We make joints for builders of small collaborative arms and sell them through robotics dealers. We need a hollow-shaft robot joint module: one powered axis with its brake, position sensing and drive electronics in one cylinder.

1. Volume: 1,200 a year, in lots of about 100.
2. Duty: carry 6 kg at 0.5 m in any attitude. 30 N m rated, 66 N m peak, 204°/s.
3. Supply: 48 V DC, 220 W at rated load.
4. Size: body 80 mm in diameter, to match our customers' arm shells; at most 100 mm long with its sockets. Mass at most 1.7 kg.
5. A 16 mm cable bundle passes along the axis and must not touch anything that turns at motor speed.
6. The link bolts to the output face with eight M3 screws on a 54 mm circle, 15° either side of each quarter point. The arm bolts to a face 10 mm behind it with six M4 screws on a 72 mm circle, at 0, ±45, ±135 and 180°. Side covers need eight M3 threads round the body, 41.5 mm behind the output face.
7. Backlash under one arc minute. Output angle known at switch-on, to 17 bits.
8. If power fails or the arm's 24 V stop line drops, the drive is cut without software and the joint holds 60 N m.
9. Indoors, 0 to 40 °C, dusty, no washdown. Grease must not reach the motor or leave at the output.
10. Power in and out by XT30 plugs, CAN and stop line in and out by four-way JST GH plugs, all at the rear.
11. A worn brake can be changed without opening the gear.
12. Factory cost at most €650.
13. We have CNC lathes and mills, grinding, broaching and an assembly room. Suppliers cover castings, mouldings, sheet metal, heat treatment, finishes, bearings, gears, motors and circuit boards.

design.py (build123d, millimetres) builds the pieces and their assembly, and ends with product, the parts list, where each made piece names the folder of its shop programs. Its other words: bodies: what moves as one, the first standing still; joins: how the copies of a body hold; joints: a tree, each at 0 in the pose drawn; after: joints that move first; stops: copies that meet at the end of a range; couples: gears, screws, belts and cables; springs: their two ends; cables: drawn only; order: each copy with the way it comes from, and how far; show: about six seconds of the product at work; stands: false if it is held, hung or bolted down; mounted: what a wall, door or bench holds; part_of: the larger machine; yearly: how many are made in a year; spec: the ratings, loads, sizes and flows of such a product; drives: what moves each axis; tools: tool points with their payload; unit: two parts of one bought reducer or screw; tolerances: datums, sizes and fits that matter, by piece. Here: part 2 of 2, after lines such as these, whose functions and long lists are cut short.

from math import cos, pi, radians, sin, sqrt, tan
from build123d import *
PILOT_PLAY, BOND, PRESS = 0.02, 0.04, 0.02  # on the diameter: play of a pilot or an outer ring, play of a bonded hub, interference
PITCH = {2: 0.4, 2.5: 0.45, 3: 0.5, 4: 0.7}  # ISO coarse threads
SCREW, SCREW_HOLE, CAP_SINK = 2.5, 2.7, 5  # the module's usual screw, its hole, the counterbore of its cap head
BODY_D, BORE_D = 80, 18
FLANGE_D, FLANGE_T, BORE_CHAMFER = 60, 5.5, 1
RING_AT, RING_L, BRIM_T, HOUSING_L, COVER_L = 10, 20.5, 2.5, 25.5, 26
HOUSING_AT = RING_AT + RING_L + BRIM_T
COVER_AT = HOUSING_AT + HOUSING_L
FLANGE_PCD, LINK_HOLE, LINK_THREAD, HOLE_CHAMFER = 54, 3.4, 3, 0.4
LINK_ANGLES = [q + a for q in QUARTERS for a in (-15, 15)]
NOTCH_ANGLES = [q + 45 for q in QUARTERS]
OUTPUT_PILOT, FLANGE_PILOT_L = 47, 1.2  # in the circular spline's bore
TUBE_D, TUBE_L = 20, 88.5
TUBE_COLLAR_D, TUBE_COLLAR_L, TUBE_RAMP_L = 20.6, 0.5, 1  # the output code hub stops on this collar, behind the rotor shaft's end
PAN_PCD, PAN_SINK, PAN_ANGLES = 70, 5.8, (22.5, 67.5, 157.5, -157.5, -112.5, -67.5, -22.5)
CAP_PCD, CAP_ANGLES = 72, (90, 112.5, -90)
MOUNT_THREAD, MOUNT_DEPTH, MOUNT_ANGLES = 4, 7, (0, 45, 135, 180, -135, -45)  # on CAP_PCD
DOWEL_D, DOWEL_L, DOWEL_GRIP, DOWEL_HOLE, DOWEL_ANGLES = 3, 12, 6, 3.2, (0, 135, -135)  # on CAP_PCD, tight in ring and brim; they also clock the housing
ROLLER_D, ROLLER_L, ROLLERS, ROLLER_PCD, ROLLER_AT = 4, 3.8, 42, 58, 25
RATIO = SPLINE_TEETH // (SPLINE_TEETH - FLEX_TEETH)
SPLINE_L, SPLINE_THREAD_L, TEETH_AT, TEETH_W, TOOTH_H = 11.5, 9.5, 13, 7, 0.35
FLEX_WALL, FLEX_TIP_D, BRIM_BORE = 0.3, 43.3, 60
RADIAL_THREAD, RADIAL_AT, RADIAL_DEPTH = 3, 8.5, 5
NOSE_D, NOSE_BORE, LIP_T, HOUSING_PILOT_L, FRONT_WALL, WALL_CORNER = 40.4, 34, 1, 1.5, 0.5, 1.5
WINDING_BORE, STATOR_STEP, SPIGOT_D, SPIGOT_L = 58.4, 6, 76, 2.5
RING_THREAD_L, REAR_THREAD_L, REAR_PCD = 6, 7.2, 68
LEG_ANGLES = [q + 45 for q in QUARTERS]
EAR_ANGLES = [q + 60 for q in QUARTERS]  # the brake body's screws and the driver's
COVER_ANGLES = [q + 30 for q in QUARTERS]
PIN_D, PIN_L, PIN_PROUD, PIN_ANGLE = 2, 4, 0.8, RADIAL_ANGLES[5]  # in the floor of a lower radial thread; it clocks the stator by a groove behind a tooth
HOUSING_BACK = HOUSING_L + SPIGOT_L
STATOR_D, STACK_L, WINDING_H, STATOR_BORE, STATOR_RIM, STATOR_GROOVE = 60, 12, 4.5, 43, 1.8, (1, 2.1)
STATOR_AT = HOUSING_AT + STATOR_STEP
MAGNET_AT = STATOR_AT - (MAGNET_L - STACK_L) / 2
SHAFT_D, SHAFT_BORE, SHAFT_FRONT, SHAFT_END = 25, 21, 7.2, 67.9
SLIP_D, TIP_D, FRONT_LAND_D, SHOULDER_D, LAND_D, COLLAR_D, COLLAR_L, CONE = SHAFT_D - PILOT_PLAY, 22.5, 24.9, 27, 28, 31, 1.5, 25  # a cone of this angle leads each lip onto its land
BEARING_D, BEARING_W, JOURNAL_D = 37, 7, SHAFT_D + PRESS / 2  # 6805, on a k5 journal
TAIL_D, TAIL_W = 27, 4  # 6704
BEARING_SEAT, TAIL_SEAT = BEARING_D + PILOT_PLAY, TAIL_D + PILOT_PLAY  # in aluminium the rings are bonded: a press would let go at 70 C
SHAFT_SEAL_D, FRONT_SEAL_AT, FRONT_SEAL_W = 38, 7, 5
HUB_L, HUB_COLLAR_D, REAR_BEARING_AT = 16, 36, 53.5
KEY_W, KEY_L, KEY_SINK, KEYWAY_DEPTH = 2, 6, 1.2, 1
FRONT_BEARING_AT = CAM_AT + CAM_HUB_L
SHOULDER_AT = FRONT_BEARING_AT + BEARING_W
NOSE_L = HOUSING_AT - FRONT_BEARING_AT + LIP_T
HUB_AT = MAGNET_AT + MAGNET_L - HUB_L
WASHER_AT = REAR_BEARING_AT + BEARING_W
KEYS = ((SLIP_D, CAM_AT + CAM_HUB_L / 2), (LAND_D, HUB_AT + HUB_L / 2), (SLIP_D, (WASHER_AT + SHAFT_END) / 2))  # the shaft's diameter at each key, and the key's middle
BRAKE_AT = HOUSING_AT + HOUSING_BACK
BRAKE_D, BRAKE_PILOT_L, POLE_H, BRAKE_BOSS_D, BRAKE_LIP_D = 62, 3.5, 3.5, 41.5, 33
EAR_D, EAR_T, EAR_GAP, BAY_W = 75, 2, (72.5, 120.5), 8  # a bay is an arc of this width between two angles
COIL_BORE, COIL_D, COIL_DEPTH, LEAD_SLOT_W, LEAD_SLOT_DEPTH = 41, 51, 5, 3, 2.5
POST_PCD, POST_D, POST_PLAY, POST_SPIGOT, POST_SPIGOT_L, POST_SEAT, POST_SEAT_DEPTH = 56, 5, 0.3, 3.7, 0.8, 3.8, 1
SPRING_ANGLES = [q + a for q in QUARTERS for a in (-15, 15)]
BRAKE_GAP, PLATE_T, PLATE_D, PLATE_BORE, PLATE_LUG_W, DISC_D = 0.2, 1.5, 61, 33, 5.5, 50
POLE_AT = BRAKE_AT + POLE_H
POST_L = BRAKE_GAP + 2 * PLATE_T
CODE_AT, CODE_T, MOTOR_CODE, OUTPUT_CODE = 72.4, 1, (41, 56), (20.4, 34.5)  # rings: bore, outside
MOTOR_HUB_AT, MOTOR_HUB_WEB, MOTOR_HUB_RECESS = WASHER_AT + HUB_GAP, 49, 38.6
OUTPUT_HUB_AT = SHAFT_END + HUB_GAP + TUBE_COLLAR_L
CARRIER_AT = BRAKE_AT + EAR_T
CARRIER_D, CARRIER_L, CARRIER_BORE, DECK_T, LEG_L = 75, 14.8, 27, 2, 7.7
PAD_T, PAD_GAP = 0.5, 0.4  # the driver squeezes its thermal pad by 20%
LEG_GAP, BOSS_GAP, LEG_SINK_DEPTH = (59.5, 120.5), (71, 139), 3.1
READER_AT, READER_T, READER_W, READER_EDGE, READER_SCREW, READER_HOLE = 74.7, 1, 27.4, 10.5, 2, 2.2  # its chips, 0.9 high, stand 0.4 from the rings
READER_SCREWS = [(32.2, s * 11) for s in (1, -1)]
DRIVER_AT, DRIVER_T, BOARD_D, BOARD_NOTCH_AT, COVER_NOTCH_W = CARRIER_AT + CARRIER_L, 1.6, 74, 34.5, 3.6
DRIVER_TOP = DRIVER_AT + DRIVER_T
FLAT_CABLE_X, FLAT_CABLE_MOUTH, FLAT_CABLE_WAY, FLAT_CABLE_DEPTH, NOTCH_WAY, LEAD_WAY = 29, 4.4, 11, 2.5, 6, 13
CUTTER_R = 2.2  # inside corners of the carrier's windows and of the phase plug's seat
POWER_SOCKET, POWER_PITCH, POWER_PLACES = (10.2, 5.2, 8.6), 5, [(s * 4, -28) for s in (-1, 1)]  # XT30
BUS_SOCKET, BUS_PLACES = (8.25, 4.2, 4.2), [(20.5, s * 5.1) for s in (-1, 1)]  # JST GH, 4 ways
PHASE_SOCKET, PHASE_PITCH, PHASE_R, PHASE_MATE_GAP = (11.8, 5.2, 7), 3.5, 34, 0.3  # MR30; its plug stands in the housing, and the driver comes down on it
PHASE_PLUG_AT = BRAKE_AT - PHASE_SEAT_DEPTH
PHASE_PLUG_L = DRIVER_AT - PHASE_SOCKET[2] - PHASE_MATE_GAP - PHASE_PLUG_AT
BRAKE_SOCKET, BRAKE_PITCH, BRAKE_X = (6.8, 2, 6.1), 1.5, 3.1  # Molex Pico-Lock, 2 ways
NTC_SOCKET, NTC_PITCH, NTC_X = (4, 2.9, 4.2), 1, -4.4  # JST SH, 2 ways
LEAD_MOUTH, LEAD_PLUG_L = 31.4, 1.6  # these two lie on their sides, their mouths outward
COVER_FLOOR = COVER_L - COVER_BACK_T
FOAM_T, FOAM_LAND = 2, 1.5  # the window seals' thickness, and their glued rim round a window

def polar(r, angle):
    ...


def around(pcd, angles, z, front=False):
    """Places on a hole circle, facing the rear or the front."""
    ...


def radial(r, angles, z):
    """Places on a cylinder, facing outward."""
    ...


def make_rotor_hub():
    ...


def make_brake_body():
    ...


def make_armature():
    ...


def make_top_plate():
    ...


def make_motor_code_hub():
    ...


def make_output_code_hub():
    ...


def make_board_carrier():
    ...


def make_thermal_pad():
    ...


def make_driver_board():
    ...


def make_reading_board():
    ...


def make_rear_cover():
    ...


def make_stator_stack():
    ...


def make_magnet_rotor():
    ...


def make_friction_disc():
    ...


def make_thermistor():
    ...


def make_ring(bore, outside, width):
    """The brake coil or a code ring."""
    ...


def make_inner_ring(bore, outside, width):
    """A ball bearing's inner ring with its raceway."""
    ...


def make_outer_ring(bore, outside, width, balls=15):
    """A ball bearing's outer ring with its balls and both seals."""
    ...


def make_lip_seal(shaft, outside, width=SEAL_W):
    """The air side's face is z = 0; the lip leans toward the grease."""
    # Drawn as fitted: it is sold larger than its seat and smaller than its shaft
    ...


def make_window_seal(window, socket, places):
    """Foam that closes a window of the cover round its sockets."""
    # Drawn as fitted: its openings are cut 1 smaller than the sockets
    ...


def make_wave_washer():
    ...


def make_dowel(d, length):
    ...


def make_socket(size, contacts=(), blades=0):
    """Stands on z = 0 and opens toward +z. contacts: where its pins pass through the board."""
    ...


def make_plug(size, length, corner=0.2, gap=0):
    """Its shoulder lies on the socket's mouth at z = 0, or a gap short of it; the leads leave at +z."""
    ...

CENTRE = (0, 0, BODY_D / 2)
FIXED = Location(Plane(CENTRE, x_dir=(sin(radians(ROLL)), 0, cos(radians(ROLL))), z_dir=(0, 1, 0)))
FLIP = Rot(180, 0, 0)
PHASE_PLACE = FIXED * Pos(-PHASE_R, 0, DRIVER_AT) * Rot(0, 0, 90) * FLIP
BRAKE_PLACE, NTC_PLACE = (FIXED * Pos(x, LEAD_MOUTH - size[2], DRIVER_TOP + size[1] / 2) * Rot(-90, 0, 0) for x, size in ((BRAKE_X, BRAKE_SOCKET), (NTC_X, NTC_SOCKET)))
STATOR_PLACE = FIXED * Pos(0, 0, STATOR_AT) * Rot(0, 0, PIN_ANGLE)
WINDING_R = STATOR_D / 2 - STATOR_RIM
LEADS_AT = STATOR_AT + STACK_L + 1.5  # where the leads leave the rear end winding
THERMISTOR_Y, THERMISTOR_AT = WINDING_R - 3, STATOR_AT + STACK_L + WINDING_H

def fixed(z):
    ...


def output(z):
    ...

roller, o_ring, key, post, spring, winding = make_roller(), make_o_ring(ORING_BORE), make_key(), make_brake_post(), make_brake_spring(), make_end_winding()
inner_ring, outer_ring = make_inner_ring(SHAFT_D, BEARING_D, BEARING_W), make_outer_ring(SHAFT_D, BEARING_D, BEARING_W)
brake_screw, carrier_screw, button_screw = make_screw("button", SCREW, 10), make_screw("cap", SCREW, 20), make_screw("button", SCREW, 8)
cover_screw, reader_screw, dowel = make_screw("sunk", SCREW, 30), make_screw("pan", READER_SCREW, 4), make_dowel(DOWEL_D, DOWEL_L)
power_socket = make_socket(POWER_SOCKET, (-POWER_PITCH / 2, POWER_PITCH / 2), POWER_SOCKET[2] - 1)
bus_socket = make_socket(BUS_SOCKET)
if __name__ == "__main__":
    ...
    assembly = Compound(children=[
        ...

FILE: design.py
        output(FRONT_SEAL_AT) * make_lip_seal(FRONT_LAND_D, OUTPUT_PILOT, FRONT_SEAL_W),  # Front seal-1
        fixed(HOUSING_AT + FRONT_WALL) * FLIP * make_lip_seal(LAND_D, SHAFT_SEAL_D),  # Shaft seal-1
        *[fixed(z) * inner_ring for z in (FRONT_BEARING_AT, REAR_BEARING_AT)],  # Rotor bearing inner ring
        *[fixed(z) * outer_ring for z in (FRONT_BEARING_AT, REAR_BEARING_AT)],  # Rotor bearing outer ring
        *[fixed(z) * Pos(d / 2 - KEY_SINK, 0, 0) * Rot(0, 90, 0) * key for d, z in KEYS],  # Key
        fixed(HUB_AT) * make_rotor_hub(),  # Rotor hub-1
        fixed(MAGNET_AT) * make_magnet_rotor(),  # Motor rotor-1
        STATOR_PLACE * make_stator_stack(),  # Motor stator-1
        FIXED * radial(STATOR_D / 2 - PIN_PROUD, [PIN_ANGLE], HOUSING_AT + RADIAL_AT)[0] * make_dowel(PIN_D, PIN_L),  # Stator pin-1
        *[STATOR_PLACE * place * winding for place in (FLIP, Pos(0, 0, STACK_L))],  # Motor winding
        fixed(THERMISTOR_AT) * Pos(NTC_X, THERMISTOR_Y) * make_thermistor(),  # Winding thermistor-1
        fixed(WASHER_AT) * make_wave_washer(),  # Wave washer-1
        fixed(BRAKE_AT) * make_brake_body(),  # Brake body-1
        fixed(POLE_AT - COIL_DEPTH) * make_ring(COIL_BORE + 0.2, COIL_D - 0.2, COIL_DEPTH - 0.3),  # Brake coil-1
        *[FIXED * place * spring for place in around(POST_PCD, SPRING_ANGLES, POLE_AT - COIL_DEPTH)],  # Brake spring
        *[FIXED * place * post for place in around(POST_PCD, LEG_ANGLES, POLE_AT)],  # Brake post
        fixed(POLE_AT + BRAKE_GAP) * make_armature(),  # Brake armature-1
        fixed(POLE_AT + BRAKE_GAP + PLATE_T) * make_friction_disc(),  # Friction disc-1
        fixed(POLE_AT + POST_L) * make_top_plate(),  # Brake top plate-1
        *[FIXED * place * button_screw for place in around(REAR_PCD, EAR_ANGLES, CARRIER_AT)],  # Button screw with thread lock
        *[FIXED * place * brake_screw for place in around(POST_PCD, LEG_ANGLES, POLE_AT + POST_L + PLATE_T)],  # Brake screw with thread lock
        fixed(MOTOR_HUB_AT) * make_motor_code_hub(),  # Motor code hub-1
        fixed(CODE_AT) * make_ring(*MOTOR_CODE, CODE_T),  # Motor encoder ring-1
        output(OUTPUT_HUB_AT) * make_output_code_hub(),  # Output code hub-1
        output(CODE_AT) * make_ring(*OUTPUT_CODE, CODE_T),  # Output encoder ring-1
        fixed(CARRIER_AT) * make_board_carrier(),  # Board carrier-1
        *[FIXED * place * carrier_screw for place in around(REAR_PCD, LEG_ANGLES, DRIVER_AT - LEG_SINK_DEPTH)],  # Carrier screw
        fixed(READER_AT + READER_T) * FLIP * make_reading_board(),  # Encoder board-1
        *[fixed(READER_AT + READER_T) * Pos(x, y) * reader_screw for x, y in READER_SCREWS],  # Encoder screw with thread lock
        fixed(DRIVER_AT - PAD_GAP) * make_thermal_pad(),  # Thermal pad-1
        fixed(DRIVER_AT) * make_driver_board(),  # Driver board-1
        *[FIXED * place * button_screw for place in around(REAR_PCD, EAR_ANGLES, DRIVER_TOP)],  # Button screw with thread lock
        *[fixed(DRIVER_TOP) * Pos(x, y) * Rot(0, 0, 90) * power_socket for x, y in POWER_PLACES],  # Power socket
        *[fixed(DRIVER_TOP) * Pos(x, y) * Rot(0, 0, 90) * bus_socket for x, y in BUS_PLACES],  # Bus socket
        PHASE_PLACE * make_socket(PHASE_SOCKET, (-PHASE_PITCH, 0, PHASE_PITCH)),  # Phase socket-1
        PHASE_PLACE * Pos(0, 0, PHASE_SOCKET[2] + PHASE_MATE_GAP) * make_plug(PHASE_SOCKET, PHASE_PLUG_L, CUTTER_R, PHASE_MATE_GAP),  # Phase plug-1
        BRAKE_PLACE * make_socket(BRAKE_SOCKET),  # Brake socket-1
        BRAKE_PLACE * Pos(0, 0, BRAKE_SOCKET[2]) * make_plug(BRAKE_SOCKET, LEAD_PLUG_L),  # Brake plug-1
        NTC_PLACE * make_socket(NTC_SOCKET),  # Thermistor socket-1
        NTC_PLACE * Pos(0, 0, NTC_SOCKET[2]) * make_plug(NTC_SOCKET, LEAD_PLUG_L),  # Thermistor plug-1
        fixed(COVER_AT) * make_rear_cover(),  # Rear cover-1
        fixed(COVER_AT + COVER_FLOOR - FOAM_T) * make_window_seal("power sockets", POWER_SOCKET, POWER_PLACES),  # Power window seal-1
        fixed(COVER_AT + COVER_FLOOR - FOAM_T) * make_window_seal("bus sockets", BUS_SOCKET, BUS_PLACES),  # Bus window seal-1
        fixed(COVER_AT + COVER_FLOOR) * make_outer_ring(TUBE_D, TAIL_D, TAIL_W),  # Tube bearing outer ring-1
        output(COVER_AT + COVER_FLOOR) * make_inner_ring(TUBE_D, TAIL_D, TAIL_W),  # Tube bearing inner ring-1
        *[FIXED * place * cover_screw for place in around(REAR_PCD, COVER_ANGLES, COVER_AT + COVER_L)],  # Cover screw with thread lock
    ])


def point(x, y, z):
    """A point of the fixed side in the product's frame."""
    return [round(v, 3) for v in (FIXED * Pos(x, y, z)).position]


def way(x, y, z):
    return [round(a - b, 3) for a, b in zip(point(x, y, z), CENTRE)]


def copies(name, count, first=1):
    return [f"{name}-{k}" for k in range(first, first + count)]


def put(names, side, travel=30):
    return {"put": [names] if isinstance(names, str) else names, "from": side, "travel": travel}


def made(folder, material, finish):
    return {"folder": folder, "material": material, "finish": finish}


def bought(name, material, finish, grams, **more):
    return {"bought": name, "material": material, "finish": finish, "grams": grams, **more}


def threads(d, pcd, angles, depth):
    return [{"male": False, "d": d, "pitch": PITCH[d], "from": [*polar(pcd / 2, a), 0], "to": [*polar(pcd / 2, a), depth]} for a in angles]


def on(d, z, angle=0):
    """A point of a piece at a diameter."""
    return [*polar(d / 2, angle), z]


def held(datums, faces, rounds=()):
    """Faces as (point, plus or minus from the first datum), rounds as (point, size, zone of their axis)."""
    return {"general": "ISO 2768-mK", "datums": datums, "features": [{"at": at, "place": band} for at, band in faces] + [{"at": at, "size": size, "position": zone} for at, size, zone in rounds]}


def lead(d, finish, *stations):
    return {"d": d, "finish": finish, "through": [["housing", point(*at), way(*toward)] for at, toward in stations]}


def phase_lead(k, finish):
    y = k * PHASE_PITCH
    return lead(1.6, finish, ((-sqrt(WINDING_R ** 2 - y ** 2), y, LEADS_AT), (-1, 0, 0)), ((-PHASE_R, y, PHASE_PLUG_AT), (0, 0, 1)))


def plug_lead(finish, start, x, socket):
    """A thin lead that starts outward, runs back past the carrier and turns into its plug at x."""
    (x0, _, z), run, top, bend = start, BOARD_NOTCH_AT + 1.5, DRIVER_TOP + socket[1] / 2, 3
    return lead(0.7, finish, (start, (0, 1, 0)), ((x0, run - bend, z), (0, 1, 0)), ((x0, run, z + bend), (0, 0, 1)), ((x, run, top - bend), (0, 0, 1)),
                ((x, LEAD_MOUTH + LEAD_PLUG_L, top), (0, -1, 0)))


FRONT, REAR = [0, -1, 0], [0, 1, 0]
ALUMINIUM, ANODISED = "aluminium 6061-T6", "matt anodised aluminium"
GEAR = "strain wave reducer, hat unit 17 with crossed roller bearing, high torque, 100 to 1, 31 N m"
MOTOR = "frameless torque motor 60 x 12, bore 33, 0.6 N m, 48 V"
ROTOR_BEARING, TAIL_BEARING = "deep groove ball bearing 6805-2RZ, 25 x 37 x 7, non-contact seals", "deep groove ball bearing 6704-2RS, 20 x 27 x 4"
BUTTONS = [copies("Button screw with thread lock", 4, first) for first in (1, 5)]
DOWELS = copies("Brim dowel", len(DOWEL_ANGLES))

product = {
    "name": "Hollow-shaft strain wave robot joint module, 80 mm, ratio 101",
    "yearly": 1200,
    "pieces": {
        "Output flange": made("output_flange", ALUMINIUM, ANODISED),
        "Motor housing": made("motor_housing", ALUMINIUM, ANODISED),
        "Rear cover": made("rear_cover", ALUMINIUM, ANODISED),
        "Rotor shaft": made("rotor_shaft", "alloy steel 42CrMo4", "ground steel"),
        "Rotor hub": made("rotor_hub", ALUMINIUM, "aluminium"),
        "Brake body": made("brake_body", "mild steel S235", "zinc steel"),
        "Brake armature": made("brake_armature", "steel DC01", "dark grey phosphated steel"),
        "Brake top plate": made("brake_top_plate", "steel DC01", "dark grey phosphated steel"),
        "Brake post": made("brake_post", "stainless steel 303", "stainless steel"),
        "Brake spring": made("brake_spring", "spring steel", "bright steel"),
        "Motor code hub": made("motor_code_hub", "aluminium 7075-T6", "grey hard anodised aluminium"),
        "Output code hub": made("output_code_hub", ALUMINIUM, "aluminium"),
        "Board carrier": made("board_carrier", ALUMINIUM, ANODISED),
        "Thermal pad": made("thermal_pad", "silicone", "#7fa6c9 rubber"),
        "Driver board": made("driver_board", "FR4", "green"),
        "Encoder board": made("encoder_board", "FR4", "green"),
        "Fixed ring": bought(GEAR, "bearing steel", "blackened steel", 282, threads=threads(MOUNT_THREAD, CAP_PCD, MOUNT_ANGLES, MOUNT_DEPTH)),
        "Circular spline": bought(GEAR, "bearing steel", "bright steel", 185,
                                  threads=threads(LINK_THREAD, FLANGE_PCD, LINK_ANGLES, SPLINE_THREAD_L) + threads(SCREW, FLANGE_PCD, NOTCH_ANGLES, SPLINE_THREAD_L)),
        "Bearing roller": bought(GEAR, "bearing steel", "ground steel", 0.37),
        "Output seal": bought(GEAR, "rubber FKM", "#857a68 rubber", 3),
        "Flexspline": bought(GEAR, "alloy steel", "bright steel", 51),
        "Wave generator": bought(GEAR, "bearing steel", "bright steel", 32),
        "Motor stator": bought(MOTOR, "laminated silicon steel", "steel", 82),
        "Motor winding": bought(MOTOR, "copper, potted", "copper", 38),
        "Motor rotor": bought(MOTOR, "steel ring with neodymium magnets", "nickel", 54),
        "Winding thermistor": bought("NTC thermistor 10 k, leaded", "ceramic in epoxy", "black plastic", 0.02),
        "Brake coil": bought("potted coil 8 V 5 W, 245 turns, 12 ohm, for a 0.9 N m brake", "copper, potted", "copper", 19),
        "Friction disc": bought("brake rotor of moulded friction lining, 50 x 1.5, ground to 0.02, friction 0.35", "friction lining, resin bonded", "#5a3a22 plastic", 3.6),
        "Motor encoder ring": bought("absolute magnetic encoder ring 56 x 41 x 1, axial, nonius 64/63 pole pairs of 1.28 mm poles, 18 bit", "bonded ferrite", "black plastic", 4.1),
        "Output encoder ring": bought("absolute magnetic encoder ring 34.5 x 20.4 x 1, axial, nonius 32/31 pole pairs of 1.5 mm poles, 18 bit", "bonded ferrite", "black plastic", 2.2),
        "Rotor bearing inner ring": bought(ROTOR_BEARING, "bearing steel", "bright steel", 7.5),
        "Rotor bearing outer ring": bought(ROTOR_BEARING, "bearing steel", "bright steel", 14),
        "Tube bearing inner ring": bought(TAIL_BEARING, "bearing steel", "bright steel", 2.2),
        "Tube bearing outer ring": bought(TAIL_BEARING, "bearing steel", "bright steel", 3.7),
        "Wave washer": bought("wave spring washer for bearing 6805, 36.6 x 32.6 x 0.7, 3 waves, free height 3, 105 N at 1.9", "spring steel", "bright steel", 1.2, flexible=True),
        "Shaft seal": bought("rotary shaft seal 28 x 38 x 4, fkm", "rubber FKM", "#857a68 rubber", 2.8),
        "Front seal": bought("rotary shaft seal 25 x 47 x 5, fkm", "rubber FKM", "#857a68 rubber", 9),
        "Brim O-ring": {"bought": "ORING 63x1", "material": "rubber NBR"},
        "Power window seal": bought("closed-cell EPDM foam seal 18 x 15.4 x 2, self-adhesive, two openings for XT30 sockets", "rubber EPDM, foamed", "black rubber", 0.05),
        "Bus window seal": bought("closed-cell EPDM foam seal 23.6 x 11.4 x 2, self-adhesive, two openings for JST GH sockets", "rubber EPDM, foamed", "black rubber", 0.06),
        "Key": bought("parallel key DIN6885 A 2 x 2 x 6, steel C45", "steel C45", "bright steel", 0.17),
        "Wave generator circlip": bought("shaft circlip DIN 471 25 x 1.2, groove 23.9 x 1.3", "spring steel", "blackened spring steel", 1.84, flexible=True),
        "Brim dowel": bought("hardened dowel pin 3 m6 x 12, steel, ISO 8734", "hardened steel, 60 HRC", "ground steel", 0.67),
        "Stator pin": {"bought": "ISO2338 2x4"},
        "Power socket": bought("XT30UPB-M power socket, 2 ways, 15 A", "nylon, brass", "#e0b020 plastic", 0.9),
        "Bus socket": bought("JST GH BM04B socket for CAN and the stop line, 4 ways", "nylon, brass", "#eee8d8 plastic", 0.18),
        "Phase socket": bought("MR30 board socket, 3 ways, 15 A", "nylon, brass", "#e0b020 plastic", 1),
        "Phase plug": bought("MR30 cable plug with sheath, 3 ways, 15 A", "nylon, brass", "#e0b020 plastic", 1.5),
        "Brake socket": bought("Molex Pico-Lock 504050 socket, 2 ways, 3 A", "nylon, brass", "black plastic", 0.15),
        "Brake plug": bought("Molex Pico-Lock 504051 plug, 2 ways, 3 A", "nylon, brass", "black plastic", 0.06),
        "Thermistor socket": bought("JST SH SM02B socket, 2 ways, 1 A", "nylon, brass", "#eee8d8 plastic", 0.07),
        "Thermistor plug": bought("JST SHR-02V plug, 2 ways, 1 A", "nylon, brass", "#eee8d8 plastic", 0.03),
        "Flange screw with thread lock": bought("countersunk cross recess screw ISO 7046 M2.5 x 8", "stainless steel", "stainless steel", 0.35,
                                                threads=[{"male": True, "d": SCREW, "pitch": PITCH[SCREW], "from": [0, 0, -1.5], "to": [0, 0, -8]}]),
        "Black ring screw with thread lock": {"bought": "ISO7045 M2.5x25 8.8", "finish": "blackened steel"},
        "Bright ring screw with thread lock": {"bought": "ISO4762 M2.5x25", "finish": "nickel"},
        "Carrier screw": {"bought": "ISO4762 M2.5x20"},
        "Button screw with thread lock": {"bought": "ISO7380 M2.5x8"},
        "Encoder screw with thread lock": {"bought": "ISO7045 M2x4"},
        "Brake screw with thread lock": {"bought": "ISO7380 M2.5x10"},
        "Cover screw with thread lock": {"bought": "ISO10642 M2.5x30"},
    },
    "bodies": {
        "housing": ["Motor housing-1"],
        "output": ["Output flange-1", "Circular spline-1", "Front seal-1", "Output code hub-1", "Output encoder ring-1", "Tube bearing inner ring-1", *copies("Bearing roller", ROLLERS),
                   *copies("Flange screw with thread lock", 4)],
        "rotor": ["Rotor shaft-1", "Wave generator-1", "Wave generator circlip-1", "Rotor hub-1", "Motor rotor-1", "Friction disc-1", "Motor code hub-1",
                  "Motor encoder ring-1", *copies("Rotor bearing inner ring", 2), *copies("Key", len(KEYS))],
        "armature": ["Brake armature-1"],
    },
    "joins": [
        *[[dowel, seat, "press"] for dowel in DOWELS for seat in ("Fixed ring-1", "Flexspline-1")], ["Stator pin-1", "Motor housing-1", "press"],
        ["Output seal-1", "Fixed ring-1", "press"], ["Shaft seal-1", "Motor housing-1", "press"], ["Front seal-1", "Circular spline-1", "press"],
        ["Rotor bearing inner ring-1", "Rotor shaft-1", "press"], ["Rotor bearing inner ring-2", "Rotor shaft-1", "press"],
        ["Rotor bearing outer ring-1", "Motor housing-1", "glue"], ["Tube bearing outer ring-1", "Rear cover-1", "glue"],
        ["Power window seal-1", "Rear cover-1", "glue"], ["Bus window seal-1", "Rear cover-1", "glue"],
        ["Motor stator-1", "Motor housing-1", "glue"], ["Phase plug-1", "Motor housing-1", "glue"], ["Winding thermistor-1", "Motor winding-2", "glue"], ["Motor rotor-1", "Rotor hub-1", "glue"],
        ["Rotor hub-1", "Rotor shaft-1", "glue"], ["Brake coil-1", "Brake body-1", "glue"], ["Thermal pad-1", "Board carrier-1", "glue"],
        # The wave generator and both code hubs take a removable compound, so that gear and brake can be changed
        ["Wave generator-1", "Rotor shaft-1", "glue"], ["Motor code hub-1", "Rotor shaft-1", "glue"], ["Output code hub-1", "Output flange-1", "glue"],
        ["Motor encoder ring-1", "Motor code hub-1", "glue"], ["Output encoder ring-1", "Output code hub-1", "glue"],
        *[[socket, "Driver board-1", "solder"] for socket in (*copies("Power socket", 2), *copies("Bus socket", 2), "Phase socket-1", "Brake socket-1", "Thermistor socket-1")],
        # The plugs go in and out by hand, and the friction of their contacts holds them
        *[[f"{name} plug-1", f"{name} socket-1", "press"] for name in ("Phase", "Brake", "Thermistor")],
    ],
    "joints": [
        {"name": "output", "type": "hinge", "on": "housing", "moves": "output", "at": point(0, 0, ROLLER_AT), "axis": FRONT, "after": {"brake": BRAKE_GAP}},
        {"name": "rotor", "type": "hinge", "on": "housing", "moves": "rotor", "at": point(0, 0, STATOR_AT), "axis": FRONT},
        {"name": "brake", "type": "slide", "on": "housing", "moves": "armature", "at": point(0, 0, POLE_AT), "axis": FRONT, "range": [0, BRAKE_GAP]},
    ],
    "stops": [{"joint": "brake", "at": 0, "between": ["Brake armature-1", "Friction disc-1"]}, {"joint": "brake", "at": BRAKE_GAP, "between": ["Brake armature-1", "Brake body-1"]}],
    "couples": [{"follows": "rotor", "drive": "output", "ratio": RATIO, "between": ["Wave generator-1", "Circular spline-1"], "unit": True}],
    "springs": [{"copy": name, "from": ["housing", point(*polar(POST_PCD / 2, a), POLE_AT - COIL_DEPTH)], "to": ["armature", point(*polar(POST_PCD / 2, a), POLE_AT + BRAKE_GAP)]}
                for name, a in zip(copies("Brake spring", len(SPRING_ANGLES)), SPRING_ANGLES)],
    "drives": [{"joint": "output", "by": ["Motor stator-1", "Motor rotor-1"], "rated": 30, "peak": 66, "speed": 204, "brake": True}],
    "tools": [{"on": "Output flange-1", "at": point(0, 0, 0), "payload_kg": 6}],
    # Rails: 24 to 48 V, 4.5 A rated and 10 A peak, from the arm through either power socket. The arm has the 15 A fuse and, on the joints' side of its relay, the clamp that takes braking energy.
    #        5 V 0.2 A from the driver's converter, for the encoders; 3.3 V 0.1 A from its regulator, for controller and CAN.
    # Stop: the arm's stop circuit holds a 24 V line up, in and out by the bus sockets. When it drops, or the supply passes 56 V, the bridge and the brake coil are cut without the controller.
    # Motor: the driver's bridge, 6 A rated and 13 A peak, by three leads to the phase plug.
    # Brake coil: a 1 A slow fuse and two switches in series, 24 V mean and 2 A for 0.1 s, then 6 V and 0.5 A, by two leads to the brake plug. Thermistor: an analogue input, by two leads to its own plug.
    # Encoders: both are read by the encoder board, which a flat cable joins to the driver's SPI. CAN: in and out by the two bus sockets.
    "cables": [
        *[phase_lead(k, finish) for k, finish in ((-1, "red rubber"), (0, "yellow rubber"), (1, "black rubber"))],
        *[plug_lead("blue rubber", (s / 2, COIL_D / 2 - 0.1, POLE_AT - LEAD_SLOT_DEPTH / 2), BRAKE_X + s * BRAKE_PITCH / 2, BRAKE_SOCKET) for s in (-1, 1)],
        *[plug_lead("white rubber", (x, THERMISTOR_Y + 1.2, THERMISTOR_AT + 0.5), x, NTC_SOCKET) for x in (NTC_X - NTC_PITCH / 2, NTC_X + NTC_PITCH / 2)],
        lead(0.3, "white plastic", ((BOARD_NOTCH_AT, 0, READER_AT - 0.8), (1, 0, 0)), ((BOARD_D / 2, 0, (READER_AT + DRIVER_TOP) / 2), (0, 0, 1)),
             ((FLAT_CABLE_X + FLAT_CABLE_MOUTH, 0, DRIVER_TOP + 0.8), (-1, 0, 0))),
    ],
    "order": [
        {"put": ["Motor housing-1"]},
        put(["Rotor bearing outer ring-1", "Rotor bearing inner ring-1"], REAR, 45),
        put("Shaft seal-1", REAR, 40),
        put("Stator pin-1", way(*polar(1, PIN_ANGLE), 0), 15),
        {"group": "stator", "steps": [{"put": ["Motor stator-1", *copies("Motor winding", 2)]}, put("Winding thermistor-1", REAR)]},
        put("@stator", REAR, 45),
        put("Phase plug-1", REAR),  # it comes with the stator, on its leads
        {"group": "shaft", "steps": [
            {"put": ["Rotor shaft-1"]},
            put("Key-2", way(1, 0, 0), 10),
            {"group": "magnets", "steps": [{"put": ["Rotor hub-1"]}, put("Motor rotor-1", REAR)]},
            put("@magnets", REAR, 35),
            put(["Rotor bearing outer ring-2", "Rotor bearing inner ring-2"], REAR),
            put("Key-3", way(1, 0, 0), 10)]},
        put("@shaft", REAR, 60),  # on a mandrel, through the seal from its air side; a sleeve backs the front bearing's inner ring
        put("Key-1", way(1, 0, 0), 30),
        put("Wave washer-1", REAR),
        {"group": "brake cartridge", "steps": [
            {"put": ["Brake body-1"]},
            put("Brake coil-1", REAR),
            put(copies("Brake spring", len(SPRING_ANGLES)), REAR),
            put(copies("Brake post", 4), REAR),
            put("Brake armature-1", REAR),
            put("Friction disc-1", REAR),  # centred on a mandrel until the springs hold it
            put("Brake top plate-1", REAR),
            put(copies("Brake screw with thread lock", 4), REAR)]},  # they reach their threads while the springs are still slack
        put("@brake cartridge", REAR),
        put(BUTTONS[0], REAR),
        {"group": "gear", "steps": [
            {"put": ["Fixed ring-1", "Circular spline-1", "Output seal-1", *copies("Bearing roller", ROLLERS)]},
            put(DOWELS, REAR),  # to a stop on the punch; the ring's face lies on a hollow anvil, so the rollers carry nothing
            put("Brim O-ring-1", REAR),
            put("Flexspline-1", REAR),  # over the dowels, on the same anvil, by a sleeve that bears on the brim alone
            put("Brim O-ring-2", REAR)]},
        put("@gear", FRONT, 40),
        put(copies("Black ring screw with thread lock", len(PAN_ANGLES)) + copies("Bright ring screw with thread lock", len(CAP_ANGLES)), FRONT, 40),  # to 0.7 N m
        put("Wave generator-1", FRONT),  # into the hat's toothed mouth, the only end that can go oval
        put("Wave generator circlip-1", FRONT),
        put("Front seal-1", FRONT),
        put("Output flange-1", FRONT, 95),
        put(copies("Flange screw with thread lock", 4), FRONT),
        {"group": "motor code", "steps": [{"put": ["Motor code hub-1"]}, put("Motor encoder ring-1", REAR)]},
        put("@motor code", REAR),  # with the brake released, so that the disc turns to meet the flats
        {"group": "output code", "steps": [{"put": ["Output code hub-1"]}, put("Output encoder ring-1", REAR)]},
        put("@output code", REAR),
        put("Board carrier-1", REAR),
        put(copies("Carrier screw", 4), REAR, 40),
        put("Encoder board-1", REAR),
        put(copies("Encoder screw with thread lock", 2), REAR),
        put("Thermal pad-1", REAR),
        {"group": "driver", "steps": [{"put": ["Driver board-1"]}, put([*copies("Power socket", 2), *copies("Bus socket", 2), "Brake socket-1", "Thermistor socket-1"], REAR), put("Phase socket-1", FRONT)]},
        put("@driver", REAR),
        put(BUTTONS[1], REAR),
        put(["Brake plug-1", "Thermistor plug-1"], way(0, 1, 0), 15),
        {"group": "cover", "steps": [{"put": ["Rear cover-1"]}, put(["Tube bearing outer ring-1", "Tube bearing inner ring-1"], FRONT, 35),
                                     put(["Power window seal-1", "Bus window seal-1"], FRONT, 35)]},
        put("@cover", REAR, 35),
        put(copies("Cover screw with thread lock", 4), REAR, 40),  # to 0.4 N m
    ],
    "show": [{"move": {"brake": BRAKE_GAP}, "seconds": 0.3}, {"move": {"output": 180}, "seconds": 1.5}, {"move": {"output": -180}, "seconds": 2.6},
             {"move": {"output": 0}, "seconds": 1.5}, {"move": {"brake": 0}, "seconds": 0.3}],
    # The faces set the brake's gap to within 0.05, and the encoders' 0.4 to within 0.35 at the very worst; the rounds keep the wave generator on the gear's axis.
    "tolerances": {
        "Brake post": held([on(POST_D - 0.5, 0)], [(on(POST_SPIGOT, POST_L), 0.02)]),
        "Brake armature": held([on(DISC_D, 0)], [(on(DISC_D, PLATE_T), 0.01)]),
        "Motor housing": held([on(BODY_D - 2, 0), on(BRIM_BORE - PILOT_PLAY, -HOUSING_PILOT_L / 2)],
                              [(on(NOSE_BORE + 1, LIP_T - NOSE_L), 0.03), (on(SPIGOT_D - 2, HOUSING_BACK, LEG_ANGLES[0]), 0.03)],
                              [(on(BEARING_SEAT, LIP_T - NOSE_L + BEARING_W / 2), "JS7", 0.02), (on(BRAKE_D, HOUSING_BACK - BRAKE_PILOT_L / 2, LEG_ANGLES[0]), "H7", 0.02),
                               (on(SPIGOT_D - 2 * PILOT_PLAY, HOUSING_L + SPIGOT_L / 2, LEG_ANGLES[0]), "js7", 0.03)]),
        "Rear cover": held([on(BODY_D - 2, 0)], [], [(on(SPIGOT_D, SPIGOT_L / 2), "H7", 0.03), (on(TAIL_SEAT, COVER_FLOOR + TAIL_W / 2), "JS7", 0.03)]),
        "Brake body": held([on(EAR_D - 2, 0, LEG_ANGLES[0]), on(BRAKE_D - PILOT_PLAY, -BRAKE_PILOT_L / 2)], [(on(EAR_D - 2, EAR_T, LEG_ANGLES[0]), 0.02)],
                           [(on(BEARING_SEAT, WASHER_AT - BRAKE_AT - BEARING_W / 2), "JS7", 0.02)]),
        "Rotor shaft": held([on(SHOULDER_D - 1, 0), on(JOURNAL_D, -BEARING_W / 2)], [(on(SHAFT_BORE + 2, SHAFT_END - SHOULDER_AT), 0.03)],
                            [(on(SLIP_D, KEYS[0][1] - SHOULDER_AT, 180), "js5", 0.01), (on(JOURNAL_D, -BEARING_W / 2), "js5", 0.01),
                             (on(JOURNAL_D, WASHER_AT - SHOULDER_AT - BEARING_W / 2), "js5", 0.01)]),
        "Output flange": held([on(FLANGE_D - 2, FLANGE_T), on(OUTPUT_PILOT - PILOT_PLAY, FLANGE_T + FLANGE_PILOT_L / 2)], [(on((TUBE_D + TUBE_COLLAR_D) / 2, OUTPUT_HUB_AT), 0.03)]),
        "Motor code hub": held([on(SHAFT_D - 1, SHAFT_END - MOTOR_HUB_AT, 180)], [(on(MOTOR_HUB_WEB, CODE_AT - MOTOR_HUB_AT), 0.02)]),
        "Output code hub": held([on(TUBE_D + 1, 0)], [(on(CARRIER_BORE, CODE_AT - OUTPUT_HUB_AT), 0.02)]),
        "Board carrier": held([on(CARRIER_D - 2, 0, LEG_ANGLES[0])], [([READER_SCREWS[0][0] + 2, READER_SCREWS[0][1] - 2, READER_AT - CARRIER_AT], 0.03)]),
    },
    "stands": False,
    "mounted": ["Fixed ring-1"],
    "part_of": "robot arm",
    "spec": {"grams": 1350, "volts": 48, "watts": 220, "size": [BODY_D, TUBE_L, BODY_D], "loads": [{"joint": "output", "newton_metres": 66}]},
}
